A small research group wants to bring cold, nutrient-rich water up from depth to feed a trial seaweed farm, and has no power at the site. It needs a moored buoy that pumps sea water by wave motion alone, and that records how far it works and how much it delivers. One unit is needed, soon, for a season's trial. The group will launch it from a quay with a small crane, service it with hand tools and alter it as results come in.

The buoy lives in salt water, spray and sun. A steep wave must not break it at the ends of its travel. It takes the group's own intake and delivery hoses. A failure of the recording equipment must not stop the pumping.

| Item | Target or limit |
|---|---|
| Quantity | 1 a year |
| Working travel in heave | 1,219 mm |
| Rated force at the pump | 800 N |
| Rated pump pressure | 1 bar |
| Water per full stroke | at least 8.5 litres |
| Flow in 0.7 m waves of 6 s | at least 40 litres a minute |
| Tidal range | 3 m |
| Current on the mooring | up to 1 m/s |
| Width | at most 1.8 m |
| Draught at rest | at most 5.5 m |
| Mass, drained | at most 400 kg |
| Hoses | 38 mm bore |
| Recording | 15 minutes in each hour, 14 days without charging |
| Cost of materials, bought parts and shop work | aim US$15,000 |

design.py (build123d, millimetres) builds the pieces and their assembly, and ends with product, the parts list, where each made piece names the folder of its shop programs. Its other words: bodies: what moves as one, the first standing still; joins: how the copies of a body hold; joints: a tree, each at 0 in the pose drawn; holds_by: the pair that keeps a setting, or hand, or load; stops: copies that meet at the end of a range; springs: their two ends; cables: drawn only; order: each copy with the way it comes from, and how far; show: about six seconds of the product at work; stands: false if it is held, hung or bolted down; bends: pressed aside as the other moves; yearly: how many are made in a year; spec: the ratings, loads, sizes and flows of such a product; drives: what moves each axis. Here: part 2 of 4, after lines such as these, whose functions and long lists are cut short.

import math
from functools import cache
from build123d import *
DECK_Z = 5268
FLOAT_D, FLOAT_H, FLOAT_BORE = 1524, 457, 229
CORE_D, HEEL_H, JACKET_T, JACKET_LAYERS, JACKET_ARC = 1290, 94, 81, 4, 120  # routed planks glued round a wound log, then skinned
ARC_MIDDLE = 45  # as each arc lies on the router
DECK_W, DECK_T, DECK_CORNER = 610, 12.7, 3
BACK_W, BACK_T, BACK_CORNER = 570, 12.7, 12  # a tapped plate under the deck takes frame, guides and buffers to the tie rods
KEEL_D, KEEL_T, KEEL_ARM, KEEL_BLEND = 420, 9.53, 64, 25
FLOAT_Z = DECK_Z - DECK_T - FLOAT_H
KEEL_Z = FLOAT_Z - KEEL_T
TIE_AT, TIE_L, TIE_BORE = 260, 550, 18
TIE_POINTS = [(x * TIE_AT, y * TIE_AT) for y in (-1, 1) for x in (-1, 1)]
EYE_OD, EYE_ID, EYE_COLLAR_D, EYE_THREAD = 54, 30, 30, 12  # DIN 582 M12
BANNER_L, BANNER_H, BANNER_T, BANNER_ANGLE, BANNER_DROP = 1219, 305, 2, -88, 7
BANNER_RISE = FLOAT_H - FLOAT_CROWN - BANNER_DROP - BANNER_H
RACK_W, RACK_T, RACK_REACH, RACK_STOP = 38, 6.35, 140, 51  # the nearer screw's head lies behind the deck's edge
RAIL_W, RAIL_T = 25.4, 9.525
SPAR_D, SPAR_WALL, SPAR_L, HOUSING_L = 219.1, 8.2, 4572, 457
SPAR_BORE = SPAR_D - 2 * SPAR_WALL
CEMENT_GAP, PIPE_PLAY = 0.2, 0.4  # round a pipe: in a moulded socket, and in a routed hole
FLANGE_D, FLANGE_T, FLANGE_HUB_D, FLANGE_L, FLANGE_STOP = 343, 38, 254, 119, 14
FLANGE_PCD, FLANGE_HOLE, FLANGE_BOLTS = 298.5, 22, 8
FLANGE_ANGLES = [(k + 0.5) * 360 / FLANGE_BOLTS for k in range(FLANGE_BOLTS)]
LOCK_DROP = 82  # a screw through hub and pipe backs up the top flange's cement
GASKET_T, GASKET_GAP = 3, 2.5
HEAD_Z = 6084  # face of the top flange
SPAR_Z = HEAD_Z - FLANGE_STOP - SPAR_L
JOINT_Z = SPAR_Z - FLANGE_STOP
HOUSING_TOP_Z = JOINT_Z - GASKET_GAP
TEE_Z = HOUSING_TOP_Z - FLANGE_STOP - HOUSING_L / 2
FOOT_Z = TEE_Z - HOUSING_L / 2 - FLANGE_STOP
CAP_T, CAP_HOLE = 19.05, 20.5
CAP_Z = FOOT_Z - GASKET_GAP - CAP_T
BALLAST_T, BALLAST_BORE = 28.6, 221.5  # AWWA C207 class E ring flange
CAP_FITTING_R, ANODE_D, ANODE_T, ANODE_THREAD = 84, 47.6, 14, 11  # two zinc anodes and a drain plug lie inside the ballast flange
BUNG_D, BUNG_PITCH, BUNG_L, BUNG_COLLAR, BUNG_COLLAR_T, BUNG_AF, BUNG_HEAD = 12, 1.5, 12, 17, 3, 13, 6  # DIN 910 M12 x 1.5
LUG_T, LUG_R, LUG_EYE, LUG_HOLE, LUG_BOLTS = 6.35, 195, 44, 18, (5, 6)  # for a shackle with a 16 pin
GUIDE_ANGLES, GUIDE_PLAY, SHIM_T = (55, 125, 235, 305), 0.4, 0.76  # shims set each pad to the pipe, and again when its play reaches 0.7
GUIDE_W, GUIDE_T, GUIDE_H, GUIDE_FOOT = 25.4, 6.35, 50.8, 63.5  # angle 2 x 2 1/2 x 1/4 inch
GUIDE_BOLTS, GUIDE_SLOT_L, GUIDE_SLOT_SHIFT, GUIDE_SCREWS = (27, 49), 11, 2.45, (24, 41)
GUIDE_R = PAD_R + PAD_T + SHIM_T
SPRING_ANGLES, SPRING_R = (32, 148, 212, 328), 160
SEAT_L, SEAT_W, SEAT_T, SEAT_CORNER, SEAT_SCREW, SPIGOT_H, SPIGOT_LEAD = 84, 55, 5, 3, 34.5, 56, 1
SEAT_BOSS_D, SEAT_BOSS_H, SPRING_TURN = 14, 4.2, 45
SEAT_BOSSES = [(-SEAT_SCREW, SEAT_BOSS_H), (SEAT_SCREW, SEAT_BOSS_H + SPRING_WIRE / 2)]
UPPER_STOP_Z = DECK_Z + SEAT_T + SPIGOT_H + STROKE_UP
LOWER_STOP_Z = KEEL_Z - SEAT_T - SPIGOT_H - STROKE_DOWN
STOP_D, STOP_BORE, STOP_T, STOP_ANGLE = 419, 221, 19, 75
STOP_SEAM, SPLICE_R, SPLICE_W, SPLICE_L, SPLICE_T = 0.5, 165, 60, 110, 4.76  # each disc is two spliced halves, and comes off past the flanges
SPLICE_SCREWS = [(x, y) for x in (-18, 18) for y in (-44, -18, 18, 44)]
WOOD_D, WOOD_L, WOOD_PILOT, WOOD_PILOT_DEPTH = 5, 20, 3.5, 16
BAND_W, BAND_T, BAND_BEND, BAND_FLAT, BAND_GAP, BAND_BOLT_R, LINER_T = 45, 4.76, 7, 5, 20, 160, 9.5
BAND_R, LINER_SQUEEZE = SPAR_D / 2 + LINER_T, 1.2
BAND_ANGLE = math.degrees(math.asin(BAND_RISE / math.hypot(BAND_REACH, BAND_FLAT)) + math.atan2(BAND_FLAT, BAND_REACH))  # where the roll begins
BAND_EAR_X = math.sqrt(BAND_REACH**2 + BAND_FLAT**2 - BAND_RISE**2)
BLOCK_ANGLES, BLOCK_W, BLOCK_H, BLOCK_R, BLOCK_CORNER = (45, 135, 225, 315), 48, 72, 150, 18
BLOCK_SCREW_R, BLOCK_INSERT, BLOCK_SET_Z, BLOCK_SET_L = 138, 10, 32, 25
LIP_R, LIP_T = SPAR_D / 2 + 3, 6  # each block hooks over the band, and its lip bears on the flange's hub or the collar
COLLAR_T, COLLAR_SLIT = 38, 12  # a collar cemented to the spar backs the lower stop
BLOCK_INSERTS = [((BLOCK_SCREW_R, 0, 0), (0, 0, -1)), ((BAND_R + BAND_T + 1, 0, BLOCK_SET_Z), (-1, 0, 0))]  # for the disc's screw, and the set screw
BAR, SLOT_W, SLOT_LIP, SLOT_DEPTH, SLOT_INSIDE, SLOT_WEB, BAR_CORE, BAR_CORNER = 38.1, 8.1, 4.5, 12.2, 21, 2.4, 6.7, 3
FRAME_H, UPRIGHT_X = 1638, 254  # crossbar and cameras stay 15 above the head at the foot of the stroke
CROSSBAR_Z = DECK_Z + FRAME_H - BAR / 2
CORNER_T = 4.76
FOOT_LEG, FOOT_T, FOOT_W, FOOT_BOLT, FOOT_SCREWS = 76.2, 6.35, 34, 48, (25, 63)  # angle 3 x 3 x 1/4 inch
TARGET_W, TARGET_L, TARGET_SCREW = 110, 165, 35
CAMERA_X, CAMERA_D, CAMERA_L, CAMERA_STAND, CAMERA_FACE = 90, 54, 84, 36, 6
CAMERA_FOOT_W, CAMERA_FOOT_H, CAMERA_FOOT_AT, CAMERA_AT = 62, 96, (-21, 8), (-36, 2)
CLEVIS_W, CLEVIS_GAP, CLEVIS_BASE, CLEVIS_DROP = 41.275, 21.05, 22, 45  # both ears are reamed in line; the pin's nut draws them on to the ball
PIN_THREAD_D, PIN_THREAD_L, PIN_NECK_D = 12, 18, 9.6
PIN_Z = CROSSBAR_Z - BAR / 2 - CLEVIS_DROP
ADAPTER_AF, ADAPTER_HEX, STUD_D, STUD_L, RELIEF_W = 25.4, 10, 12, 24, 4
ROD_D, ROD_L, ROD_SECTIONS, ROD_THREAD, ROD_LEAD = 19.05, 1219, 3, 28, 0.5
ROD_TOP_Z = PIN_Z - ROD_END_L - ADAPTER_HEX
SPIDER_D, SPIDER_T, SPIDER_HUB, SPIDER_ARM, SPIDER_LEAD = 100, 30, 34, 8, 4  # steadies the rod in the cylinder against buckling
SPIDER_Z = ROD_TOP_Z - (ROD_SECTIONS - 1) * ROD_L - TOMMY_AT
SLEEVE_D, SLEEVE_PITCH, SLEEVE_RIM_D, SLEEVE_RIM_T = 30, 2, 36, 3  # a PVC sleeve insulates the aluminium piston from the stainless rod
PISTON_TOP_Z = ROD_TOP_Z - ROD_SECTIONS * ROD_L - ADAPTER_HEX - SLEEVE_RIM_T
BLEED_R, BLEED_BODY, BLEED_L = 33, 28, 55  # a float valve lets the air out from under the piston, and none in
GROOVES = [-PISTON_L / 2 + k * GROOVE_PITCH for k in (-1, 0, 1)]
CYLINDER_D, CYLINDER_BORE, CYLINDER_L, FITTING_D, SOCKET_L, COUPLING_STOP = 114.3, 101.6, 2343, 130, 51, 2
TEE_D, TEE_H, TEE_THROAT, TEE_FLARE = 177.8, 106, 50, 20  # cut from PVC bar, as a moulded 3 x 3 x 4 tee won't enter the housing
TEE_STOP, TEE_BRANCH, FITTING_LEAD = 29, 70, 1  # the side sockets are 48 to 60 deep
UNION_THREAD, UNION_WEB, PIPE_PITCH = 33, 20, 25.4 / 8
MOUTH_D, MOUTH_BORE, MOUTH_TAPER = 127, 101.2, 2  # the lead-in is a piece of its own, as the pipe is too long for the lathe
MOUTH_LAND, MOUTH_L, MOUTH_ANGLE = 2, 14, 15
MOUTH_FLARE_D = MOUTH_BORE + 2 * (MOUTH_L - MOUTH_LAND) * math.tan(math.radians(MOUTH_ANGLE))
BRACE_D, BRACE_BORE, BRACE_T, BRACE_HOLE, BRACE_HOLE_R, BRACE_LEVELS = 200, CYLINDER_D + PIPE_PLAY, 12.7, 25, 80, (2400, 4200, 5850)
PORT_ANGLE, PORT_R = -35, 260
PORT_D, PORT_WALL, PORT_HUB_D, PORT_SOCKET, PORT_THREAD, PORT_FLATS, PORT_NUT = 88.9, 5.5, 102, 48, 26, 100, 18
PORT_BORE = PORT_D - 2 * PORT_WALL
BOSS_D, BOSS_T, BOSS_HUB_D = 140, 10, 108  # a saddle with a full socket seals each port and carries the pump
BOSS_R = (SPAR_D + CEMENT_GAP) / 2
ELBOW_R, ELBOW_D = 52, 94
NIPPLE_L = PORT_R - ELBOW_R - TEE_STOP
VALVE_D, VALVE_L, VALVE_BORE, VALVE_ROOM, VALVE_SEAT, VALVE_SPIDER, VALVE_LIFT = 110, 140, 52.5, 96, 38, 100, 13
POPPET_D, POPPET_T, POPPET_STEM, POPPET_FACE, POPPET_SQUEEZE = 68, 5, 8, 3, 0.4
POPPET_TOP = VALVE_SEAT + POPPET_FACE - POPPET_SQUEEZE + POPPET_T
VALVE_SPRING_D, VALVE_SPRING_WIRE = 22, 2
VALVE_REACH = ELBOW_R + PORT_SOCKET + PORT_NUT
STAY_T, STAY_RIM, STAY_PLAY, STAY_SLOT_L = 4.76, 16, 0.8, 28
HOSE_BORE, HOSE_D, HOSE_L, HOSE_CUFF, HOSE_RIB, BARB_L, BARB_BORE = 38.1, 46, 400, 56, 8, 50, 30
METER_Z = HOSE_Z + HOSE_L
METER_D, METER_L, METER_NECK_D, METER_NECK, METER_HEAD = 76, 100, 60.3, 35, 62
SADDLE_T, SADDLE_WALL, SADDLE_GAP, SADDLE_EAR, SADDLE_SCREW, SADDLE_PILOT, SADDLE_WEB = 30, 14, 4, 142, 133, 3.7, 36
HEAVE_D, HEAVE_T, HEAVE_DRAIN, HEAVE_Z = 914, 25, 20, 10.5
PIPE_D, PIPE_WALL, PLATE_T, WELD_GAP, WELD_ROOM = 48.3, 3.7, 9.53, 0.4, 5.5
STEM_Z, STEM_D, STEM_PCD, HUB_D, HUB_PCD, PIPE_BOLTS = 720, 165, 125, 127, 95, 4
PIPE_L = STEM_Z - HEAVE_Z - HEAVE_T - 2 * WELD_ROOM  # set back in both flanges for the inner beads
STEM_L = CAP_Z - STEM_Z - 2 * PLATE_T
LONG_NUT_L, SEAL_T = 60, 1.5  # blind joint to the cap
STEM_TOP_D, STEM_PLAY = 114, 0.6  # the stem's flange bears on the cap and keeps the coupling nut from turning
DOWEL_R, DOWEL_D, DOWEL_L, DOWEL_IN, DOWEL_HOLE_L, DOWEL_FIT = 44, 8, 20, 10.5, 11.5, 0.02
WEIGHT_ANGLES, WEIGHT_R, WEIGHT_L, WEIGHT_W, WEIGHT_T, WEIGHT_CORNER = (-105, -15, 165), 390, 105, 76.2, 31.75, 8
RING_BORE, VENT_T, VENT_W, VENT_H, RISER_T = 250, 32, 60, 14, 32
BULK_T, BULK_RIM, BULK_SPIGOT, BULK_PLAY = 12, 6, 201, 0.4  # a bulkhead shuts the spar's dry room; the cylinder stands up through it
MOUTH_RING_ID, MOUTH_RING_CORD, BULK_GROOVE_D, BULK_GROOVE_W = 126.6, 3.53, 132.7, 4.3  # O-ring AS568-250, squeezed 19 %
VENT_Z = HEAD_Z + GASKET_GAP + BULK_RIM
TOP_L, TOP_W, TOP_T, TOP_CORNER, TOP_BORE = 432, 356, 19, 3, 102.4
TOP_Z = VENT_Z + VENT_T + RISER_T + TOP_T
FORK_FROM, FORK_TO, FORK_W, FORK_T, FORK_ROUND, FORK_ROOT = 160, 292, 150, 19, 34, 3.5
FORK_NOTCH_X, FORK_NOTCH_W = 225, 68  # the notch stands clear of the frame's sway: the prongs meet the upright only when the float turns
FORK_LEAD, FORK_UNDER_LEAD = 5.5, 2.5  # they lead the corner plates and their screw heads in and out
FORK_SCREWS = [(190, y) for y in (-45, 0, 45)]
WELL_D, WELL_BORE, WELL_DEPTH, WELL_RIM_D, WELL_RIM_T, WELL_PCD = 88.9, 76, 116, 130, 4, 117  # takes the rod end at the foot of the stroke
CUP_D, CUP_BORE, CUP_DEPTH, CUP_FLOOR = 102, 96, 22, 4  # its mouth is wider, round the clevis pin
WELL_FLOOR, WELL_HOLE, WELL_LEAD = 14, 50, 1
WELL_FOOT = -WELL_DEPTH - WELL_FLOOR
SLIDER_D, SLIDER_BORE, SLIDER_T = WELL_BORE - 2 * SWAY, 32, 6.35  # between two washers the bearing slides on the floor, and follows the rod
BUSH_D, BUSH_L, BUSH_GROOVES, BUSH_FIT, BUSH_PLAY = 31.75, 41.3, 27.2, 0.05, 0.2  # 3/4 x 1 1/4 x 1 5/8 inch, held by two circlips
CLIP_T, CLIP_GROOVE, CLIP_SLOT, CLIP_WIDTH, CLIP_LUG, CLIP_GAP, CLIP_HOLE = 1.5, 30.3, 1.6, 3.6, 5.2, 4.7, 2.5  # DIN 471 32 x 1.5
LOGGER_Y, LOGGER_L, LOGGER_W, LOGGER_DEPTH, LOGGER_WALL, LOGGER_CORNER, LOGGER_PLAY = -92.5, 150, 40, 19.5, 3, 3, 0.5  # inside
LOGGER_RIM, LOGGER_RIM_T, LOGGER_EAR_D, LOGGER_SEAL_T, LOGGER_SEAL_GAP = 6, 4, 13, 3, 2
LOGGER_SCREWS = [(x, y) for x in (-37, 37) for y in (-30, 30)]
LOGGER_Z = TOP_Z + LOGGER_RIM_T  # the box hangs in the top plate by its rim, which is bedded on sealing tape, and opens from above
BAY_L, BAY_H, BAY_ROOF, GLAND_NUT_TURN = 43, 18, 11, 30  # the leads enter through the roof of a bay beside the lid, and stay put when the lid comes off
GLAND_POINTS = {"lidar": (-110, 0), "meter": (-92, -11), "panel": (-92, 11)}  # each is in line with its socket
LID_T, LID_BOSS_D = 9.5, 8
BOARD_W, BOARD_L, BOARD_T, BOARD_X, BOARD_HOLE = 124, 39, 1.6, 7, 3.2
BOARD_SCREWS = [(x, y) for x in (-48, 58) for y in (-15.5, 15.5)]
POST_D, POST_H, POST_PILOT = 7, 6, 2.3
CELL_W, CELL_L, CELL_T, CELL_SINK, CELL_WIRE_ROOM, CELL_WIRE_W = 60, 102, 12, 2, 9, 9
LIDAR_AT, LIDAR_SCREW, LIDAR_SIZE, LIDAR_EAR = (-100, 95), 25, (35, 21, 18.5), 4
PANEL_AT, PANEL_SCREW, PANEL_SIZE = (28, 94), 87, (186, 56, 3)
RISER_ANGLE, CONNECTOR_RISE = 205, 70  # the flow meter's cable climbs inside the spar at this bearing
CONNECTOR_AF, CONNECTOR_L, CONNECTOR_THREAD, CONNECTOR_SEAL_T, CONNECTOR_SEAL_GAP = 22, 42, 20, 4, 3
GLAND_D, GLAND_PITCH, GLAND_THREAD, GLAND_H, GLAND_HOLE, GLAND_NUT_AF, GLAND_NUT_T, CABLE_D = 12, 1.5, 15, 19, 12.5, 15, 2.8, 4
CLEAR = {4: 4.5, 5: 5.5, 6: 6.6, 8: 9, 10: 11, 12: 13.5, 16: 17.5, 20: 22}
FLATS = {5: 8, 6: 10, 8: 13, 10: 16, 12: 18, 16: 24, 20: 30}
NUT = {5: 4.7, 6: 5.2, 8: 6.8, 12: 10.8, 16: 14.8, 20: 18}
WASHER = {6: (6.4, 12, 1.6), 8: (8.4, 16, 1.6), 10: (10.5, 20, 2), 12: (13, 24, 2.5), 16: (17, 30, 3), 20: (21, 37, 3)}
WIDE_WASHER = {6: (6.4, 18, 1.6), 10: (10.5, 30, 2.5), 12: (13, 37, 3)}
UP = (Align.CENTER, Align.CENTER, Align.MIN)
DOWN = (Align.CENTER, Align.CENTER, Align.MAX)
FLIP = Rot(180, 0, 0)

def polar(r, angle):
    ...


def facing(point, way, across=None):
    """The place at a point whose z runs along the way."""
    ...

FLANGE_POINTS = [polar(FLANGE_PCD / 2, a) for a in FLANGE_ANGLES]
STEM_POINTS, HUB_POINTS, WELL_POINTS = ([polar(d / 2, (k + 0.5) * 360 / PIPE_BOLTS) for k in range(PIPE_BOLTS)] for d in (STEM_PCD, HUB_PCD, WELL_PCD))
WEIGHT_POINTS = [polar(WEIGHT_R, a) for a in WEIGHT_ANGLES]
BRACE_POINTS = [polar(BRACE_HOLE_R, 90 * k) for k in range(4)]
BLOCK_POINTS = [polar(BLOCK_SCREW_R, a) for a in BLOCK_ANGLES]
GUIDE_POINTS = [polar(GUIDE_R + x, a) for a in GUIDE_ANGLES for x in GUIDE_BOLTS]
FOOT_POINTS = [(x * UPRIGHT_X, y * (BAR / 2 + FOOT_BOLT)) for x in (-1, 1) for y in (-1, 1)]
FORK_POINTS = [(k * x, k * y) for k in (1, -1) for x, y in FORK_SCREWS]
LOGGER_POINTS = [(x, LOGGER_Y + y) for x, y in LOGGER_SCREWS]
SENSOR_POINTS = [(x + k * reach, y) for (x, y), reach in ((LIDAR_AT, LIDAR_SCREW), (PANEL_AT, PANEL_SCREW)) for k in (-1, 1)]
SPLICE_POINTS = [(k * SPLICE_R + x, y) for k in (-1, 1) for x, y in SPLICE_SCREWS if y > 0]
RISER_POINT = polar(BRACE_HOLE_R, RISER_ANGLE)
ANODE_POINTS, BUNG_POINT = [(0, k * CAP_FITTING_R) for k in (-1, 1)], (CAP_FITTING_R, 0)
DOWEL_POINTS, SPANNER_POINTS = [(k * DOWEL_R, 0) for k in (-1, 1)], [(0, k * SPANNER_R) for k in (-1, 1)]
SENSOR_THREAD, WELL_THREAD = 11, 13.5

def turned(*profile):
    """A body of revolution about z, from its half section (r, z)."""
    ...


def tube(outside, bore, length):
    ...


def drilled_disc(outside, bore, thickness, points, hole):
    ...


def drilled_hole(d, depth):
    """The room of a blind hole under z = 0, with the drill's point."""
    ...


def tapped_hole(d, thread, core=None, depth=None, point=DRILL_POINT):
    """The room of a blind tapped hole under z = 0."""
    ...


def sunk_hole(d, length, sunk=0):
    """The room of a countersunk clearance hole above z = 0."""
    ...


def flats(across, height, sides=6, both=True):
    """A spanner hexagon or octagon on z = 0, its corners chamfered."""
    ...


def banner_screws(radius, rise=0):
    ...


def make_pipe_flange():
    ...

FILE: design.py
def make_top_flange():
    with BuildPart() as part:
        add(make_pipe_flange())
        with Locations(facing((0, 0, -LOCK_DROP), (0, -1, 0))):
            Cylinder(5, FLANGE_HUB_D, align=UP, mode=Mode.SUBTRACT)  # M10
    return part.part


def make_flange_gasket():
    return drilled_disc(FLANGE_D, SPAR_BORE + 2, GASKET_T, FLANGE_POINTS, FLANGE_HOLE)


def make_bottom_cap():
    with BuildPart() as part:
        add(drilled_disc(FLANGE_D, CAP_HOLE, CAP_T, FLANGE_POINTS, FLANGE_HOLE))
        with Locations(BUNG_POINT):
            Hole(BUNG_D / 2)
        for points, room in ((ANODE_POINTS, tapped_hole(6, ANODE_THREAD)), (DOWEL_POINTS, drilled_hole(DOWEL_D - DOWEL_FIT, DOWEL_HOLE_L))):
            with Locations(*(Pos(x, y) * FLIP for x, y in points)):
                add(room, mode=Mode.SUBTRACT)
    return part.part


def make_ballast_flange():
    return drilled_disc(FLANGE_D, BALLAST_BORE, BALLAST_T, FLANGE_POINTS, FLANGE_HOLE)


def make_mooring_lug():
    x, y = FLANGE_POINTS[0]
    with BuildPart() as part:
        with BuildSketch() as outline:
            half = [(x - FLANGE_HOLE, y + FLANGE_HOLE), (x + FLANGE_HOLE, y + FLANGE_HOLE), (LUG_R + LUG_EYE / 2, LUG_EYE / 3)]
            Polygon(*((u, -v) for u, v in half), *reversed(half), align=None)
            fillet(outline.vertices(), LUG_T)
            Circle(FLANGE_HUB_D / 2 + 2, mode=Mode.SUBTRACT)
            with Locations((x, y), (x, -y)):
                Circle(FLANGE_HOLE / 2, mode=Mode.SUBTRACT)
            with Locations((LUG_R, 0)):
                Circle(LUG_HOLE / 2, mode=Mode.SUBTRACT)
        extrude(amount=LUG_T)
    return part.part


def make_stop_disc():
    with BuildPart() as part:
        add(tube(STOP_D, STOP_BORE, STOP_T))
        split(bisect_by=Plane.ZX.offset(STOP_SEAM / 2))
        with Locations(*BLOCK_POINTS[:2]):
            add(sunk_hole(6, STOP_T), mode=Mode.SUBTRACT)
        with Locations(*SPLICE_POINTS):
            Cylinder(WOOD_PILOT / 2, WOOD_PILOT_DEPTH, align=UP, mode=Mode.SUBTRACT)
    return part.part


def make_disc_splice():
    with BuildPart() as part:
        with BuildSketch():
            RectangleRounded(SPLICE_W, SPLICE_L, 6)
        extrude(amount=SPLICE_T)
        with Locations(*((x, y, SPLICE_T) for x, y in SPLICE_SCREWS)):
            CounterSinkHole(CLEAR[WOOD_D] / 2, WOOD_D, counter_sink_angle=90)
    return part.part


def make_clamp_liner():
    return tube(2 * BAND_R, SPAR_D - 2 * LINER_SQUEEZE, BAND_W)


def band_face(offset):
    """One side of the band, from its ear to its crown, at this distance from its inner face."""
    roll, ear = Vector(polar(BAND_R + offset, BAND_ANGLE)), BAND_GAP / 2 + offset
    flat = roll + Vector(polar(BAND_FLAT, BAND_ANGLE - 90))
    return (BAND_BOLT_R + BAND_W / 2, ear), (BAND_EAR_X, ear), flat, roll, (0, BAND_R + offset)


def make_clamp_half():
    with BuildPart() as part:
        with BuildSketch():
            with BuildLine():
                for offset in (0, BAND_T):
                    tip, ear, flat, roll, crown = band_face(offset)
                    Line(tip, ear)
                    RadiusArc(ear, flat, BAND_BEND + BAND_T - offset)
                    Line(flat, roll)
                    RadiusArc(roll, crown, -BAND_R - offset)
                for end in (0, -1):
                    Line(band_face(0)[end], band_face(BAND_T)[end])
            make_face()
            mirror(about=Plane.YZ)
        extrude(amount=BAND_W / 2, both=True)
        with BuildSketch(Plane.XZ):
            SlotCenterToCenter(2 * BAND_BOLT_R, BAND_W + 0.02)
            with Locations((-BAND_BOLT_R, 0), (BAND_BOLT_R, 0)):
                Circle(CLEAR[12] / 2, mode=Mode.SUBTRACT)
        extrude(amount=-SPAR_D, mode=Mode.INTERSECT)
    return part.part


def make_stop_block():
    with BuildPart() as part:
        with BuildSketch(Plane.YZ.offset(LIP_R)) as outline:
            Rectangle(BLOCK_W, BLOCK_H, align=(Align.CENTER, Align.MIN))
            fillet(outline.vertices().group_by(Axis.Y)[-1], BLOCK_CORNER)
        extrude(amount=BLOCK_R - LIP_R)
        Cylinder(BAND_R + BAND_T + 0.05, BAND_W, align=UP, mode=Mode.SUBTRACT)
        with Locations((0, 0, BAND_W + LIP_T)):
            Cylinder(FLANGE_HUB_D / 2 + 1.5, BLOCK_H, align=UP, mode=Mode.SUBTRACT)  # clears the flange's hub
        for (point, way), depth in zip(BLOCK_INSERTS, (BLOCK_INSERT + 4, BLOCK_R - BAND_R)):
            with Locations(facing(point, way) * Pos(0, 0, 2)):
                Cylinder(3.5, BLOCK_INSERT + 2, align=DOWN, mode=Mode.SUBTRACT)
                Cylinder(3.1, depth + 2, align=DOWN, mode=Mode.SUBTRACT)
    return part.part


def make_stop_collar():
    with BuildPart() as part:
        add(tube(FLANGE_HUB_D, SPAR_D + CEMENT_GAP, COLLAR_T))
        Box(FLANGE_HUB_D, COLLAR_SLIT, COLLAR_T, align=(Align.MIN, Align.CENTER, Align.MIN), mode=Mode.SUBTRACT)  # a strap draws it in while the cement sets
    return part.part


# ================================================================ head
def make_bulkhead():
    with BuildPart() as part:
        with Locations((0, 0, -BULK_RIM)):
            add(drilled_disc(FLANGE_D, 0, BULK_RIM, FLANGE_POINTS, CLEAR[16]))
        Cylinder(BULK_SPIGOT / 2, BULK_T, align=DOWN)
        Hole((MOUTH_D + BULK_PLAY) / 2)
        with Locations((0, 0, -BULK_T / 2)):
            Cylinder(BULK_GROOVE_D / 2, BULK_GROOVE_W, mode=Mode.SUBTRACT)
        with Locations(RISER_POINT):
            Hole(GLAND_HOLE / 2)
    return part.part


def make_vent_ring():
    with BuildPart() as part:
        add(drilled_disc(FLANGE_D, RING_BORE, VENT_T, FLANGE_POINTS, CLEAR[16]))
        for turn in (0, 90):  # the room above the piston breathes here, and spray and overflow run off the bulkhead
            Box(2 * FLANGE_D, VENT_W, VENT_H, rotation=(0, 0, turn), align=UP, mode=Mode.SUBTRACT)
    return part.part


def make_riser_ring():
    return drilled_disc(FLANGE_D, RING_BORE, RISER_T, FLANGE_POINTS, CLEAR[16])


def logger_plan(offset, bay=BAY_L):
    """The logger's room in plan, with or without its bay, widened all round by the offset."""
    with BuildSketch() as plan:
        with Locations((-bay / 2, 0)):
            RectangleRounded(LOGGER_L + bay + 2 * offset, LOGGER_W + 2 * offset, LOGGER_CORNER + offset)
    return plan.sketch


def logger_opening():
    return Pos(0, LOGGER_Y) * logger_plan(LOGGER_WALL + LOGGER_PLAY)


def make_top_plate():
    with BuildPart() as part:
        with BuildSketch():
            RectangleRounded(TOP_L, TOP_W, TOP_CORNER)
            Circle(TOP_BORE / 2, mode=Mode.SUBTRACT)
            add(logger_opening(), mode=Mode.SUBTRACT)
            for points, d in ((FLANGE_POINTS, CLEAR[16]), (FORK_POINTS, CLEAR[6]), ([RISER_POINT], GLAND_D)):
                with Locations(*points):
                    Circle(d / 2, mode=Mode.SUBTRACT)
        extrude(amount=-TOP_T)
        with Locations(*WELL_POINTS):
            add(tapped_hole(5, WELL_THREAD), mode=Mode.SUBTRACT)
        with Locations(*SENSOR_POINTS, *LOGGER_POINTS):
            add(tapped_hole(4, SENSOR_THREAD), mode=Mode.SUBTRACT)
    return part.part


def fork_outline():
    half = [(FORK_FROM, FORK_W / 2), (FORK_TO, FORK_W / 2), (FORK_TO, FORK_NOTCH_W / 2), (FORK_NOTCH_X, FORK_NOTCH_W / 2)]
    with BuildSketch() as outline:
        Polygon(*((x, -y) for x, y in half), *reversed(half), align=None)
        fillet([v for v in outline.vertices() if v.X == FORK_TO and abs(v.Y) > FORK_NOTCH_W], FORK_ROUND)
        fillet([v for v in outline.vertices() if v.X == FORK_NOTCH_X], FORK_ROOT)
    return outline.sketch


def make_fork():
    with BuildPart() as part:
        extrude(fork_outline(), amount=FORK_T)
        for side, lead in ((-1, FORK_LEAD), (0, FORK_UNDER_LEAD)):
            rim = part.faces().sort_by(Axis.Z)[side].edges()
            chamfer([e for e in rim if e.center().X > FORK_FROM + 1 and abs(e.center().Y) < FORK_NOTCH_W / 2 + 1], lead)
        with Locations(*FORK_SCREWS):
            Hole(CLEAR[6] / 2)
    return part.part


def well_outside():
    """Half section from the foot up to the rim."""
    step = -CUP_DEPTH - CUP_FLOOR
    return [(WELL_D / 2 - WELL_LEAD, WELL_FOOT), (WELL_D / 2, WELL_FOOT + WELL_LEAD), (WELL_D / 2, step), (CUP_D / 2 - WELL_LEAD, step),
            (CUP_D / 2, step + WELL_LEAD), (CUP_D / 2, 0), (WELL_RIM_D / 2, 0)]


def well_inside():
    """Half section from the mouth down to the floor."""
    return [(CUP_BORE / 2 + WELL_LEAD, WELL_RIM_T), (CUP_BORE / 2, WELL_RIM_T - WELL_LEAD), (CUP_BORE / 2, -CUP_DEPTH), (WELL_BORE / 2, -CUP_DEPTH),
            (WELL_BORE / 2, -WELL_DEPTH)]


def make_bearing_well():
    with BuildPart() as part:
        add(turned(*well_outside(), (WELL_RIM_D / 2, WELL_RIM_T), *well_inside(), (WELL_HOLE / 2, -WELL_DEPTH), (WELL_HOLE / 2, WELL_FOOT)))
        with Locations(*WELL_POINTS):
            Cylinder(CLEAR[5] / 2, WELL_RIM_T, align=UP, mode=Mode.SUBTRACT)
    return part.part


def make_bearing_washer():
    return tube(SLIDER_D, SLIDER_BORE, SLIDER_T)


def make_linear_bearing():
    bore, r, groove, end = (ROD_D + BUSH_PLAY) / 2, (BUSH_D - BUSH_FIT) / 2, BUSH_GROOVES / 2, BUSH_L / 2
    half = [(r, groove), (CLIP_GROOVE / 2, groove), (CLIP_GROOVE / 2, groove + CLIP_SLOT), (r, groove + CLIP_SLOT), (r, end - 1), (r - 1, end), (bore + 1, end),
            (bore, end - 1)]
    return turned(*half, *((x, -z) for x, z in reversed(half)))


def logger_rim(hole, bay=0, closed=False):
    with BuildSketch() as rim:
        add(logger_plan(LOGGER_RIM, bay))
        with Locations(*LOGGER_SCREWS):
            Circle(LOGGER_EAR_D / 2)
            Circle(hole / 2, mode=Mode.SUBTRACT)
        if not closed:
            add(logger_plan(0, 0), mode=Mode.SUBTRACT)
    return rim.sketch


def make_logger_box():
    length, width, depth = CELL_L + 2 * LOGGER_PLAY, CELL_T + 2 * LOGGER_PLAY, CELL_W + CELL_SINK
    with BuildPart() as part:
        with BuildSketch():
            add(logger_plan(LOGGER_RIM))
            split(bisect_by=Plane.YZ.offset(-LOGGER_L / 2 - LOGGER_RIM - 2 * LOGGER_PLAY), keep=Keep.BOTTOM)
        extrude(amount=BAY_H)
        extrude(logger_plan(LOGGER_WALL), amount=-LOGGER_DEPTH - LOGGER_WALL)
        extrude(logger_plan(0), amount=-LOGGER_DEPTH, mode=Mode.SUBTRACT)
        extrude(logger_rim(CLEAR[4], BAY_L), amount=-LOGGER_RIM_T)
        with Locations((CELL_WIRE_ROOM / 2, 0, -LOGGER_DEPTH)):  # the cell's pocket, with room for its wires at one end
            Box(length + CELL_WIRE_ROOM + 2 * LOGGER_WALL, width + 2 * LOGGER_WALL, depth + LOGGER_WALL, align=DOWN)
            Box(length + CELL_WIRE_ROOM, CELL_WIRE_W, depth / 2, align=DOWN, mode=Mode.SUBTRACT)
        with Locations((0, 0, -LOGGER_DEPTH)):
            Box(length, width, depth, align=DOWN, mode=Mode.SUBTRACT)
        with Locations(*((BOARD_X + x, y, -LOGGER_DEPTH) for x, y in BOARD_SCREWS)):
            add(tube(POST_D, POST_PILOT, POST_H))
        with Locations(*((x, y, BAY_H) for x, y in GLAND_POINTS.values())):
            Cylinder(GLAND_HOLE / 2, BAY_ROOF, align=DOWN, mode=Mode.SUBTRACT)
        with BuildSketch(Plane.XY.offset(BAY_H - BAY_ROOF)):  # pockets keep the glands' nuts from turning
            with Locations(*GLAND_POINTS.values()):
                RegularPolygon((GLAND_NUT_AF + LOGGER_PLAY) / 2, 6, major_radius=False, rotation=GLAND_NUT_TURN)
        extrude(amount=BAY_ROOF - BAY_H - LOGGER_DEPTH, mode=Mode.SUBTRACT)
    return part.part


def make_logger_lid():
    with BuildPart() as part:
        extrude(Plane.XY.offset(LOGGER_SEAL_GAP) * logger_rim(CLEAR[4], closed=True), amount=LID_T)
        with Locations(*LOGGER_SCREWS):
            add(tube(LID_BOSS_D, CLEAR[4], LOGGER_SEAL_GAP))  # they set the gasket's squeeze
    return part.part


def make_logger_gasket():
    with BuildPart() as part:
        extrude(logger_rim(LID_BOSS_D + LOGGER_PLAY), amount=LOGGER_SEAL_T)
    return part.part


def make_logger_board():
    with BuildPart() as part:
        Box(BOARD_W, BOARD_L, BOARD_T, align=UP)
        with Locations(*BOARD_SCREWS):
            Hole(BOARD_HOLE / 2)
    return part.part


def make_cell_pad():  # keeps the cell down, and off the board's pins
    with BuildPart() as part:
        Box(CELL_L, CELL_T, CELL_SINK + POST_H, align=UP)
    return part.part


def make_cell():
    with BuildPart() as part:
        Box(CELL_W, CELL_L, CELL_T, align=UP)
        fillet(part.edges().filter_by(Axis.Y), 1.8)
    return part.part


def make_lidar():
    with BuildPart() as part:
        Box(*LIDAR_SIZE, align=UP)
        fillet(part.edges().filter_by(Axis.Z), 5)
        with Locations((-8, 0, LIDAR_SIZE[2]), (8, 0, LIDAR_SIZE[2])):
            Hole(6.5, 1.5)  # windows
        with BuildSketch():
            SlotCenterToCenter(2 * LIDAR_SCREW, 11)
            with Locations((-LIDAR_SCREW, 0), (LIDAR_SCREW, 0)):
                Circle(CLEAR[4] / 2, mode=Mode.SUBTRACT)
        extrude(amount=LIDAR_EAR)
    return part.part


def make_solar_panel():
    with BuildPart() as part:
        with BuildSketch():
            RectangleRounded(*PANEL_SIZE[:2], 3)
            with Locations((-PANEL_SCREW, 0), (PANEL_SCREW, 0)):
                Circle(CLEAR[4] / 2, mode=Mode.SUBTRACT)
        extrude(amount=PANEL_SIZE[2])
    return part.part


def make_wet_connector():
    with BuildPart() as part:
        add(flats(CONNECTOR_AF, 7, both=False))
        add(turned((0, -CONNECTOR_THREAD), (GLAND_D / 2, -CONNECTOR_THREAD), (GLAND_D / 2, 7), (9, 7), (9, 30), (5, CONNECTOR_L), (0, CONNECTOR_L)))
    return part.part


# ================================================================ cylinder and manifold
CYLINDER_SOCKET, PORT_SOCKET_R = (CYLINDER_D + CEMENT_GAP) / 2, (PORT_D + CEMENT_GAP) / 2


def make_cylinder():
    return tube(CYLINDER_D, CYLINDER_BORE, CYLINDER_L)


def make_cylinder_coupling():
    half = [(CYLINDER_BORE / 2, COUPLING_STOP / 2), (CYLINDER_SOCKET, COUPLING_STOP / 2), (CYLINDER_SOCKET, SOCKET_L), (FITTING_D / 2, SOCKET_L)]
    return turned(*half, *((r, -z) for r, z in reversed(half)))


def make_cylinder_mouth():  # leads the piston's rings into the bore, and the bulkhead's seal on to its outside
    r = MOUTH_D / 2
    return turned((MOUTH_BORE / 2, 0), (MOUTH_BORE / 2, MOUTH_LAND), (MOUTH_FLARE_D / 2, MOUTH_L), (r - MOUTH_TAPER, MOUTH_L), (r, MOUTH_L - 3 * MOUTH_TAPER),
                  (r, -SOCKET_L), (CYLINDER_SOCKET, -SOCKET_L), (CYLINDER_SOCKET, 0))


def make_cylinder_brace():
    return drilled_disc(BRACE_D, BRACE_BORE, BRACE_T, BRACE_POINTS, BRACE_HOLE)


def make_female_adapter():
    bore, r, floor = CYLINDER_BORE / 2, CYLINDER_D / 2, SOCKET_L + UNION_WEB
    top = floor + UNION_THREAD
    return turned((bore, 0), (r - FITTING_LEAD, 0), (r, FITTING_LEAD), (r, SOCKET_L), (FITTING_D / 2, SOCKET_L), (FITTING_D / 2, top), (r + FITTING_LEAD, top),
                  (r, top - FITTING_LEAD), (r, floor - 3), (bore, floor - 3))


def make_male_adapter():
    bore, r, floor = CYLINDER_BORE / 2, CYLINDER_D / 2, UNION_THREAD + UNION_WEB
    return turned((bore, 0), (r - FITTING_LEAD, 0), (r, FITTING_LEAD), (r, UNION_THREAD), (FITTING_D / 2, UNION_THREAD), (FITTING_D / 2, floor + SOCKET_L),
                  (CYLINDER_SOCKET, floor + SOCKET_L), (CYLINDER_SOCKET, floor), (bore, floor))


def tee_branch():
    """Half section of the branch, from the socket's mouth down to the throat."""
    top = TEE_BRANCH + SOCKET_L
    return [(CYLINDER_SOCKET + FITTING_LEAD, top), (CYLINDER_SOCKET, top - FITTING_LEAD), (CYLINDER_SOCKET, TEE_BRANCH), (CYLINDER_BORE / 2, TEE_BRANCH),
            (TEE_THROAT / 2, TEE_BRANCH - TEE_FLARE)]

def make_tee():
    top = TEE_BRANCH + SOCKET_L
    with BuildPart() as part:
        Cylinder(TEE_D / 2, TEE_H, rotation=(0, 0, 90))
        Cylinder(FITTING_D / 2, top, align=UP)
        Cylinder(PORT_BORE / 2, TEE_D, rotation=(0, 90, 0), mode=Mode.SUBTRACT)
        add(turned((0, top), *tee_branch(), (TEE_THROAT / 2, 0), (0, 0)), mode=Mode.SUBTRACT)
        with Locations(*(facing((k * TEE_STOP, 0, 0), (k, 0, 0)) for k in (-1, 1))):
            Cylinder(PORT_SOCKET_R, TEE_D, align=UP, mode=Mode.SUBTRACT)
    return part.part


def make_port_saddle():
    back, end = BOSS_R + BOSS_T, BOSS_R + PORT_SOCKET
    with BuildPart() as part:
        add(turned((PORT_SOCKET_R, 0), (BOSS_D / 2, 0), (BOSS_D / 2, back), (BOSS_HUB_D / 2, back), (BOSS_HUB_D / 2, end), (PORT_SOCKET_R + FITTING_LEAD, end),
                   (PORT_SOCKET_R, end - FITTING_LEAD)))
        Cylinder(BOSS_R, 2 * BOSS_D, rotation=(0, 90, 0), mode=Mode.SUBTRACT)
    return part.part


def make_port_nipple():
    return tube(PORT_D, PORT_BORE, NIPPLE_L)


def make_elbow():
    with BuildPart() as part:
        with BuildSketch(Plane.XY.offset(ELBOW_R)):
            Circle(ELBOW_D / 2)
            Circle(PORT_BORE / 2, mode=Mode.SUBTRACT)
        revolve(axis=Axis((-ELBOW_R, 0, ELBOW_R), (0, 1, 0)), revolution_arc=90)
        with Locations((0, 0, ELBOW_R), facing((-ELBOW_R, 0, 0), (-1, 0, 0))):
            add(tube(PORT_HUB_D, 2 * PORT_SOCKET_R, PORT_SOCKET))
    return part.part


def make_valve_adapter():
    with BuildPart() as part:
        Cylinder(PORT_D / 2, PORT_SOCKET + PORT_NUT + PORT_THREAD, align=UP)
        with Locations((0, 0, PORT_SOCKET)):
            add(flats(PORT_FLATS, PORT_NUT, 8))
        Hole(PORT_BORE / 2 - 1)
    return part.part


def make_valve_body():
    thread, room, end = PORT_D / 2, VALVE_ROOM / 2, PORT_THREAD + 2
    with BuildPart() as part:
        add(turned((0, end - 8), (PORT_FLATS / 2 - 1, end - 8), (VALVE_D / 2, end), (VALVE_D / 2, VALVE_L - end), (PORT_FLATS / 2 - 1, VALVE_L - end + 8),
                   (0, VALVE_L - end + 8)))
        with Locations((0, 0, 0), (0, 0, VALVE_L - end + 8)):
            add(flats(PORT_FLATS, end - 8, 8))
        add(turned((0, 0), (thread, 0), (thread, end), (VALVE_BORE / 2, end + 4), (VALVE_BORE / 2, VALVE_SEAT), (room, VALVE_SEAT), (room, VALVE_L - end - 3),
                   (thread, VALVE_L - end), (thread, VALVE_L), (0, VALVE_L)), mode=Mode.SUBTRACT)
        with BuildSketch(Plane.XY.offset(VALVE_SPIDER)):
            Circle(VALVE_SPRING_D / 2 + 2)
            with PolarLocations(room / 2 + 1, 3):
                Rectangle(room, 6)
        extrude(amount=8)
        with Locations((0, 0, POPPET_TOP + VALVE_LIFT)):
            Cylinder(POPPET_STEM / 2 + 3.5, VALVE_SPIDER - POPPET_TOP - VALVE_LIFT, align=UP)  # guides the stem and ends the lift
        Hole(POPPET_STEM / 2 + 0.1)
    return part.part


def make_poppet():
    foot = POPPET_TOP - POPPET_T
    return turned((0, foot), (POPPET_D / 2, foot), (POPPET_D / 2, POPPET_TOP), (POPPET_STEM / 2, POPPET_TOP), (POPPET_STEM / 2, VALVE_SPIDER),
                  (0, VALVE_SPIDER))


def make_poppet_face():
    return tube(POPPET_D - 2, VALVE_BORE - 10, POPPET_FACE)


def make_valve_spring():
    return tube(VALVE_SPRING_D, VALVE_SPRING_D - 2 * VALVE_SPRING_WIRE, VALVE_SPIDER - POPPET_TOP)


def barb():
    """A tail for 1.5-inch hose, on z = 0."""
    r, tooth = HOSE_BORE / 2, 8
    teeth = [point for k in (3, 2, 1) for point in ((r, BARB_L - k * tooth), (r - 1.2, BARB_L - (k - 1) * tooth))]
    return turned((0, 0), (r, 0), *teeth, (0, BARB_L))


def make_hose_barb():
    with BuildPart() as part:
        Cylinder(PORT_D / 2, PORT_THREAD, align=DOWN)
        add(flats(PORT_FLATS, PORT_NUT, 8))
        with Locations((0, 0, PORT_NUT)):
            add(barb())
        add(turned((0, -PORT_THREAD), (PORT_BORE / 2 - 1, -PORT_THREAD), (BARB_BORE / 2, 8), (BARB_BORE / 2, PORT_NUT + BARB_L), (0, PORT_NUT + BARB_L)),
            mode=Mode.SUBTRACT)
    return part.part


def make_hose():
    r, ribs = HOSE_D / 2, range(HOSE_CUFF, HOSE_L - HOSE_CUFF, HOSE_RIB)
    folds = [point for z in ribs for point in ((r, z), (r - 2, z + HOSE_RIB / 2))]
    return turned((HOSE_BORE / 2, 0), (r, 0), *folds, (r, HOSE_L - HOSE_CUFF), (r, HOSE_L), (HOSE_BORE / 2, HOSE_L))


def make_hose_clamp():
    with BuildPart() as part:
        Cylinder(HOSE_D / 2 + 0.7, 12)
        with Locations(facing((HOSE_D / 2 + 4.5, -10, 0), (0, 1, 0))):
            Cylinder(5, 20, align=UP)  # worm
            with Locations((0, 0, 20)):
                add(flats(7, 5))
        Hole(HOSE_D / 2)
    return part.part


def make_flow_meter():
    length = METER_L + 2 * METER_NECK
    with BuildPart() as part:
        Cylinder(METER_NECK_D / 2, length, align=UP)
        with Locations((0, 0, METER_NECK)):
            Cylinder(METER_D / 2, METER_L, align=UP)
        with Locations(FLIP, (0, 0, length)):
            add(barb())
        with Locations(facing((0, 0, length / 2), (0, 1, 0))):
            Cylinder(20, METER_HEAD, align=UP)  # pick-up
        Hole(BARB_BORE / 2)
    return part.part


def make_valve_brace():
    bolts = [polar(FLANGE_PCD / 2, a) for a in (FLANGE_ANGLES[0], FLANGE_ANGLES[-1])]
    (x, y), rim = bolts[0], VALVE_D / 2 + STAY_RIM
    with BuildPart() as part:
        with BuildSketch():
            with Locations((PORT_R, 0)):
                Circle(rim)
            Polygon((x - FLANGE_HOLE, -y - FLANGE_HOLE), (x + FLANGE_HOLE, -y - FLANGE_HOLE), (PORT_R, -rim), (PORT_R, rim),
                    (x + FLANGE_HOLE, y + FLANGE_HOLE), (x - FLANGE_HOLE, y + FLANGE_HOLE), align=None)
            Circle(FLANGE_HUB_D / 2 + 2, mode=Mode.SUBTRACT)
            with Locations(*bolts):
                SlotOverall(STAY_SLOT_L, FLANGE_HOLE, mode=Mode.SUBTRACT)  # it is set to the valve as cemented
            with Locations((PORT_R, 0)):
                Circle((VALVE_D + STAY_PLAY) / 2, mode=Mode.SUBTRACT)
        extrude(amount=STAY_T)
    return part.part


def saddle(hole):
    with BuildPart() as part:
        with BuildSketch():
            Circle(SPAR_D / 2 + SADDLE_WALL)
            Rectangle(SADDLE_GAP + 2 * SADDLE_WALL, 2 * SADDLE_EAR)
            Circle(SPAR_D / 2, mode=Mode.SUBTRACT)
            split(bisect_by=Plane.YZ.offset(SADDLE_GAP / 2))
        extrude(amount=SADDLE_T / 2, both=True)
        with Locations(*(facing((0, k * SADDLE_SCREW, 0), (1, 0, 0)) for k in (-1, 1))):
            Cylinder(hole / 2, 2 * SADDLE_WALL, align=UP, mode=Mode.SUBTRACT)
    return part.part


def make_meter_strap():
    return saddle(CLEAR[5])


def make_meter_bracket():
    root = SPAR_D / 2 + SADDLE_WALL / 2
    with BuildPart() as part:
        add(saddle(SADDLE_PILOT))
        with BuildSketch():
            with Locations(((root + PORT_R) / 2, 0)):
                Rectangle(PORT_R - root, SADDLE_WEB)
            with Locations((PORT_R, 0)):
                Circle(METER_NECK_D / 2 + SADDLE_WALL)
                Circle(METER_NECK_D / 2 + 0.25, mode=Mode.SUBTRACT)
        extrude(amount=SADDLE_T / 2, both=True)
    return part.part


# ================================================================ heave plate
def make_stem_tube():
    return tube(PIPE_D, PIPE_D - 2 * PIPE_WALL, STEM_L)


def make_stem_flange():
    with BuildPart() as part:
        with BuildSketch():
            Circle(STEM_TOP_D / 2)
            RegularPolygon((FLATS[20] + STEM_PLAY) / 2, 6, major_radius=False, mode=Mode.SUBTRACT)
            with Locations(*DOWEL_POINTS):
                Circle((DOWEL_D + STEM_PLAY) / 2, mode=Mode.SUBTRACT)
        extrude(amount=PLATE_T)
    return part.part


def make_stem_plate():
    return drilled_disc(STEM_D, CLEAR[20], PLATE_T, STEM_POINTS, CLEAR[12])


def make_heave_pipe():
    return tube(PIPE_D, PIPE_D - 2 * PIPE_WALL, PIPE_L)


def make_heave_flange():
    return drilled_disc(STEM_D, PIPE_D + WELD_GAP, PLATE_T, STEM_POINTS, CLEAR[12])


def make_heave_hub():
    return drilled_disc(HUB_D, PIPE_D + WELD_GAP, PLATE_T, HUB_POINTS, CLEAR[12])


def make_heave_plate():
    return drilled_disc(HEAVE_D, HEAVE_DRAIN, HEAVE_T, HUB_POINTS + WEIGHT_POINTS, CLEAR[12])  # the pipe floods and drains through the middle


def make_trim_weight():
    with BuildPart() as part:
        with BuildSketch(Plane.XZ):
            RectangleRounded(WEIGHT_W, WEIGHT_T, WEIGHT_CORNER)
        extrude(amount=WEIGHT_L / 2, both=True)
        Hole(CLEAR[12] / 2)
    return part.part


# ================================================================ where each copy stands
def level(z, turn=0):
    return Location((0, 0, z), (0, 0, turn))


def spots(frames, points, z=0):
    return [frame * Pos(x, y, z) for frame in frames for x, y in points]


def moved(places, z, flip=False):
    """The same places, shifted along their own z and, with flip, turned over."""
    return [place * Pos(0, 0, z) * FLIP if flip else place * Pos(0, 0, z) for place in places]


def lifted(places, heights):
    return [place * Pos(0, 0, z) for place, z in zip(places, heights)]


DECK, KEEL, TOP = level(DECK_Z), level(KEEL_Z) * FLIP, level(TOP_Z)
STOPS = [level(UPPER_STOP_Z, STOP_ANGLE), level(LOWER_STOP_Z, STOP_ANGLE) * FLIP]
ARCS = [level(FLOAT_Z + HEEL_H + k * JACKET_T, BANNER_ANGLE - ARC_MIDDLE + turn + k * JACKET_ARC / (JACKET_LAYERS - 1))  # the joints are staggered
        for k in range(JACKET_LAYERS) for turn in range(0, 360, JACKET_ARC)]
INLET, OUTLET = level(TEE_Z, PORT_ANGLE) * FLIP, level(TEE_Z, PORT_ANGLE + 180)
ELBOWS = [port * Pos(PORT_R, 0, 0) for port in (INLET, OUTLET)]
VALVES = [ELBOWS[0] * Pos(0, 0, VALVE_REACH + VALVE_L) * FLIP, ELBOWS[1] * Pos(0, 0, VALVE_REACH)]  # both pass water upward
METER = level(METER_Z, PORT_ANGLE + 180)
SADDLES = [METER * Pos(0, 0, z) for z in (METER_NECK - SADDLE_T / 2, METER_NECK + METER_L + SADDLE_T / 2)]
LOGGER, BUSH = Pos(0, LOGGER_Y, LOGGER_Z), level(TOP_Z - WELL_DEPTH - WELL_FLOOR / 2)
BOARD = LOGGER * Pos(BOARD_X, 0, POST_H - LOGGER_DEPTH)
RISER = Rot(0, 0, RISER_ANGLE) * facing((0, 0, TEE_Z + CONNECTOR_RISE), (1, 0, 0), (0, 0, 1))
CAP, VENT = level(CAP_Z, PORT_ANGLE), level(VENT_Z)
GUIDES = [face * Rot(0, 0, a) * Pos(GUIDE_R, 0, 0) for face in (DECK, KEEL) for a in GUIDE_ANGLES]
SEATS = [face * Rot(0, 0, a) * Pos(SPRING_R, 0, 0) for face in (DECK, KEEL) for a in SPRING_ANGLES]
BLOCKS = [stop * Pos(0, 0, STOP_T) * Rot(0, 0, a) for stop in STOPS for a in BLOCK_ANGLES]
SPLICES = [stop * Pos(k * SPLICE_R, 0, 0) * FLIP for stop in STOPS for k in (-1, 1)]
SIDES = [(x, y) for x in (-1, 1) for y in (-1, 1)]

# Screw axes: z points out of the work.
pad_axes = [guide * facing((GUIDE_T, 0, z), (1, 0, 0)) for guide in GUIDES for z in GUIDE_SCREWS]
guide_axes, foot_axes = spots((DECK, KEEL), GUIDE_POINTS), spots([DECK], FOOT_POINTS)
guide_washers, seat_washers = moved(guide_axes, GUIDE_T), [seat * Pos(x, 0, SEAT_T + height) for seat in SEATS for x, height in SEAT_BOSSES]
tie_axes = spots([DECK], TIE_POINTS)
tie_washers, tie_tops = lifted(tie_axes, [0, 0, RACK_T, RACK_T]), moved(tie_axes, KEEL_Z - EYE_THREAD + TIE_L - DECK_Z)
rack_axes = [Pos(x, y + reach, DECK_Z) for reach in (RACK_REACH, RACK_STOP) for x, y in TIE_POINTS[2:]]
foot_slots = [facing((x * UPRIGHT_X, y * BAR / 2, DECK_Z + z), (0, y, 0), (0, 0, 1)) for x, y in SIDES for z in FOOT_SCREWS]
post_slots = [facing((x * UPRIGHT_X, y * BAR / 2, CROSSBAR_Z - k * BAR), (0, y, 0), (0, 0, -1)) for k in (2, 1, 0) for x, y in SIDES]
bar_slots = [facing((x * (UPRIGHT_X - k * BAR), y * BAR / 2, CROSSBAR_Z), (0, y, 0), (-x, 0, 0)) for k in (2, 1) for x, y in SIDES]
target_slots = [Pos(LIDAR_AT[0] + k * TARGET_SCREW, 0, CROSSBAR_Z + BAR / 2) for k in (1, -1)]
camera_slots = [facing((CAMERA_X + y * CAMERA_FOOT_AT[0], y * BAR / 2, CROSSBAR_Z), (0, y, 0), (-y, 0, 0)) for y in (-1, 1)]
clamp_axes = [stop * facing((k * BAND_BOLT_R, BAND_GAP / 2 + BAND_T, STOP_T + BAND_W / 2), (0, 1, 0)) for stop in STOPS for k in (-1, 1)]
head_axes = spots([TOP], FLANGE_POINTS)
joint_axes = spots([level(JOINT_Z + FLANGE_T, PORT_ANGLE + 180)], FLANGE_POINTS)
joint_washers = lifted(joint_axes, [LUG_T * (k in LUG_BOLTS) for k in range(FLANGE_BOLTS)])
cap_axes = spots([level(CAP_Z - BALLAST_T, PORT_ANGLE) * FLIP], FLANGE_POINTS)
braced = [STAY_T, *[0] * (FLANGE_BOLTS - 2), STAY_T]  # a valve brace lies under the first and the last nut
flange_nuts = lifted(moved(joint_axes, -2 * FLANGE_T - GASKET_GAP, True) + moved(cap_axes, CAP_Z - BALLAST_T - FOOT_Z - FLANGE_T, True), 2 * braced)
stem_axes = spots([level(STEM_Z + PLATE_T)], STEM_POINTS)
plate_axes = spots([level(HEAVE_Z)], HUB_POINTS + WEIGHT_POINTS)
plate_nuts = lifted(plate_axes, [HEAVE_T + PLATE_T] * PIPE_BOLTS + [HEAVE_T + WEIGHT_T] * len(WEIGHT_ANGLES))
pipe_washers = stem_axes + moved(stem_axes, -2 * PLATE_T, True) + plate_nuts
strap_axes = [place * facing((-SADDLE_GAP / 2 - SADDLE_WALL, k * SADDLE_SCREW, 0), (-1, 0, 0)) for place in SADDLES for k in (-1, 1)]
bay_glands = spots([LOGGER], GLAND_POINTS.values(), BAY_H)
lock_axis = facing((0, -FLANGE_HUB_D / 2, HEAD_Z - LOCK_DROP), (0, -1, 0))
pin_axis = facing((-CLEVIS_W / 2, 0, PIN_Z), (-1, 0, 0))
spider_axis = facing((-SPIDER_HUB / 2, 0, SPIDER_Z), (-1, 0, 0))
anode_axes, bung_axes, dowel_axes = (moved(spots([CAP], points), 0, True) for points in (ANODE_POINTS, [BUNG_POINT], DOWEL_POINTS))

PLACES = {
    "Float core": [level(FLOAT_Z + HEEL_H)],
    "Lower banner arc": ARCS[:1],
    "Float jacket": ARCS[1:-1],
    "Upper banner arc": ARCS[-1:],
    "Float heel": [level(FLOAT_Z, turn) for turn in range(0, 360, 90)],
    "Float crown": [level(FLOAT_Z, turn) for turn in range(0, 360, 90)],
    "Banner": [level(FLOAT_Z + BANNER_RISE, BANNER_ANGLE)],
    "Banner screw": [level(FLOAT_Z, BANNER_ANGLE) * place for place in banner_screws(FLOAT_D / 2 + BANNER_T, BANNER_RISE)],
    "Deck plate": moved([DECK], -DECK_T),
    "Deck backing": moved([DECK], -DECK_T - BACK_T),
    "Guide spacer": moved(guide_axes[:8], -DECK_T),
    "Foot spacer": moved(foot_axes, -DECK_T),
    "Keel plate": moved([KEEL], -KEEL_T),
    "Tie rod": tie_tops,
    "Tie washer": tie_washers,
    "Deck nut": moved(tie_washers, WIDE_WASHER[12][2]),
    "Tie nut": moved(tie_tops, -EYE_THREAD - NUT[12]),  # each is jammed against an eye nut
    "Eye nut": moved(tie_tops, -EYE_THREAD) + spots([KEEL], TIE_POINTS),
    "Guide bracket": GUIDES,
    "Guide shim": [guide * facing((0, 0, 0), (-1, 0, 0), (0, 0, 1)) for guide in GUIDES],
    "Guide pad": [guide * Pos(-SHIM_T, 0, 0) for guide in GUIDES],
    "Pad screw": pad_axes,
    "Guide washer": guide_washers,
    "Guide bolt": moved(guide_washers[:8], WASHER[6][2]),
    "Spring seat": SEATS,
    "Seat washer": seat_washers,
    "Seat bolt": moved(seat_washers[:8], WIDE_WASHER[6][2]),
    "Lower seat bolt": moved(seat_washers[8:], WIDE_WASHER[6][2]),
    "Keel bolt": moved(guide_washers[8:], WASHER[6][2]),
    "Buffer spring": [seat * level(SEAT_T, SPRING_TURN) for seat in SEATS],
    "Rack arm": tie_axes[2:],
    "Rack rail": [Pos(0, TIE_AT + RACK_REACH, DECK_Z + RACK_T)],
    "Rack screw": moved(rack_axes, 0, True),
    "Rack nut": lifted(rack_axes, [RACK_T + RAIL_T] * 2 + [RACK_T] * 2),
    "Frame foot": [Location((x * UPRIGHT_X, y * BAR / 2, DECK_Z), (0, 0, 90 * y)) for x, y in SIDES],
    "Isolating washer": moved(foot_axes, FOOT_T),
    "Foot washer": moved(foot_axes, FOOT_T + WASHER[8][2]),
    "Foot bolt": moved(foot_axes, FOOT_T + 2 * WASHER[8][2]),
    "Upright": [Pos(x * UPRIGHT_X, 0, DECK_Z) for x in (-1, 1)],
    "Crossbar": [level(CROSSBAR_Z)],
    "Corner plate": [facing((x * UPRIGHT_X, y * BAR / 2, CROSSBAR_Z), (0, y, 0), (-x, 0, 0) if x != y else (0, 0, -1)) for x, y in SIDES],
    "Slot nut": moved(foot_slots + post_slots + bar_slots + target_slots + camera_slots, -SLOT_LIP),
    "Foot screw": moved(foot_slots + camera_slots, FOOT_T),
    "Frame screw": moved(post_slots + bar_slots + target_slots, CORNER_T),
    "Lidar target": [Pos(LIDAR_AT[0], 0, CROSSBAR_Z + BAR / 2)],
    "Camera": camera_slots,
    "Camera face": spots(camera_slots, [CAMERA_AT], CAMERA_STAND + CAMERA_L),
    "Clevis": [level(PIN_Z)],
    "Clevis washer": [level(CROSSBAR_Z + BAR / 2)],
    "Clevis bolt": [level(CROSSBAR_Z + BAR / 2 + WASHER[10][2])],
    "Clevis pin": [pin_axis],
    "Pin washer": moved([pin_axis], -CLEVIS_W, True),
    "Pin nut": moved([pin_axis], -CLEVIS_W - WASHER[PIN_THREAD_D][2], True),
    "Rod end": [level(PIN_Z)],
    "Rod end ball": [facing((0, 0, PIN_Z), (1, 0, 0))],
    "Rod adapter": [level(ROD_TOP_Z)],
    "Rod section": [level(ROD_TOP_Z - k * ROD_L) for k in range(ROD_SECTIONS)],
    "Rod stud": [level(ROD_TOP_Z - k * ROD_L + STUD_L + 1) for k in range(1, ROD_SECTIONS)],
    "Rod guide": [level(SPIDER_Z)],
    "Cross bolt": [spider_axis],
    "Cross nut": moved([spider_axis], -SPIDER_HUB, True),
    "Piston stud": [level(PISTON_TOP_Z + SLEEVE_RIM_T)],
    "Piston sleeve": [level(PISTON_TOP_Z)],
    "Piston": [level(PISTON_TOP_Z)],
    "Piston ring": [level(PISTON_TOP_Z + z) for z in GROOVES],
    "Air vent": [Pos(BLEED_R, 0, PISTON_TOP_Z)],
    "Drain valve": [Pos(-BLEED_R, 0, PISTON_TOP_Z)],
    "Spar pipe": [level(SPAR_Z)],
    "Top flange": [level(HEAD_Z)],
    "Lock washer": [lock_axis],
    "Lock screw": moved([lock_axis], WIDE_WASHER[10][2]),
    "Pipe flange": [level(JOINT_Z, PORT_ANGLE) * FLIP, level(HOUSING_TOP_Z, PORT_ANGLE), level(FOOT_Z, PORT_ANGLE) * FLIP],
    "Flange gasket": [level(z - (GASKET_GAP + GASKET_T) / 2, PORT_ANGLE) for z in (JOINT_Z, FOOT_Z)] + [level(HEAD_Z + (GASKET_GAP - GASKET_T) / 2)],
    "Tee housing": [level(TEE_Z, PORT_ANGLE)],
    "Bottom cap": [CAP],
    "Plug seal": bung_axes,
    "Drain plug": moved(bung_axes, SEAL_T),
    "Anode": anode_axes,
    "Anode washer": moved(anode_axes, ANODE_T),
    "Anode bolt": moved(anode_axes, ANODE_T + WASHER[6][2]),
    "Ballast flange": [CAP * FLIP],
    "Mooring lug": [level(JOINT_Z + FLANGE_T, PORT_ANGLE + 180 + LUG_BOLTS[1] * 360 / FLANGE_BOLTS)],
    "Flange washer": joint_washers + cap_axes + flange_nuts,
    "Joint bolt": moved(joint_washers, WASHER[20][2]),
    "Cap bolt": moved(cap_axes, WASHER[20][2]),
    "Flange nut": moved(flange_nuts, WASHER[20][2]),
    "Stop disc": [STOPS[0] * Rot(0, 0, turn) for turn in (180, 0)],
    "Lower stop disc": [STOPS[1] * Rot(0, 0, turn) for turn in (0, 180)],
    "Disc splice": SPLICES,
    "Splice screw": spots(SPLICES, SPLICE_SCREWS, SPLICE_T),
    "Clamp liner": moved(STOPS, STOP_T),
    "Clamp half": [stop * level(STOP_T + BAND_W / 2, turn) for stop in STOPS for turn in (0, 180)],
    "Clamp bolt": clamp_axes,
    "Clamp nut": moved(clamp_axes, -BAND_GAP - 2 * BAND_T, True),
    "Stop block": BLOCKS,
    "Block insert": [block * facing(point, way) for block in BLOCKS for point, way in BLOCK_INSERTS],
    "Block screw": [block * facing((BAND_R + BAND_T + BLOCK_SET_L, 0, BLOCK_SET_Z), (1, 0, 0)) for block in BLOCKS],
    "Disc screw": moved(spots(STOPS, BLOCK_POINTS), 0, True),
    "Stop collar": moved(STOPS[1:], STOP_T + BAND_W + LIP_T),
    "Bulkhead": [VENT],
    "Mouth seal": moved([VENT], -BULK_T / 2),
    "Vent ring": [VENT],
    "Riser ring": moved([VENT], VENT_T),
    "Top plate": [TOP],
    "Head washer": head_axes + moved(head_axes, HEAD_Z - FLANGE_T - TOP_Z, True),
    "Head bolt": moved(head_axes, WASHER[16][2]),
    "Head nut": moved(head_axes, HEAD_Z - FLANGE_T - TOP_Z - WASHER[16][2], True),
    "Fork": [TOP, level(TOP_Z, 180)],
    "Fork screw": spots([TOP], FORK_POINTS, FORK_T),
    "Fork nut": moved(spots([TOP], FORK_POINTS), -TOP_T, True),
    "Bearing well": [TOP],
    "Well screw": spots([TOP], WELL_POINTS, WELL_RIM_T),
    "Linear bearing": [BUSH],
    "Bearing washer": moved([BUSH, BUSH * FLIP], BUSH_GROOVES / 2 - SLIDER_T),
    "Circlip": moved([BUSH, BUSH * FLIP], BUSH_GROOVES / 2),
    "Logger box": [LOGGER],
    "Logger lid": [LOGGER],
    "Logger gasket": moved([LOGGER], (LOGGER_SEAL_GAP - LOGGER_SEAL_T) / 2),
    "Logger screw": spots([LOGGER], LOGGER_SCREWS, LOGGER_SEAL_GAP + LID_T),
    "Logger board": [BOARD],
    "Board screw": spots([BOARD], BOARD_SCREWS, BOARD_T),
    "Cell": [LOGGER * facing((0, -CELL_T / 2, -LOGGER_DEPTH - CELL_SINK - CELL_W / 2), (0, 1, 0), (0, 0, 1))],
    "Cell pad": moved([LOGGER], -LOGGER_DEPTH - CELL_SINK),
    "Cable gland": bay_glands + spots([TOP, VENT], [RISER_POINT]),
    "Gland nut": moved([place * level(-BAY_ROOF, GLAND_NUT_TURN) for place in bay_glands] + spots([VENT], [RISER_POINT], -BULK_T), 0, True),
    "Lidar": spots([TOP], [LIDAR_AT]),
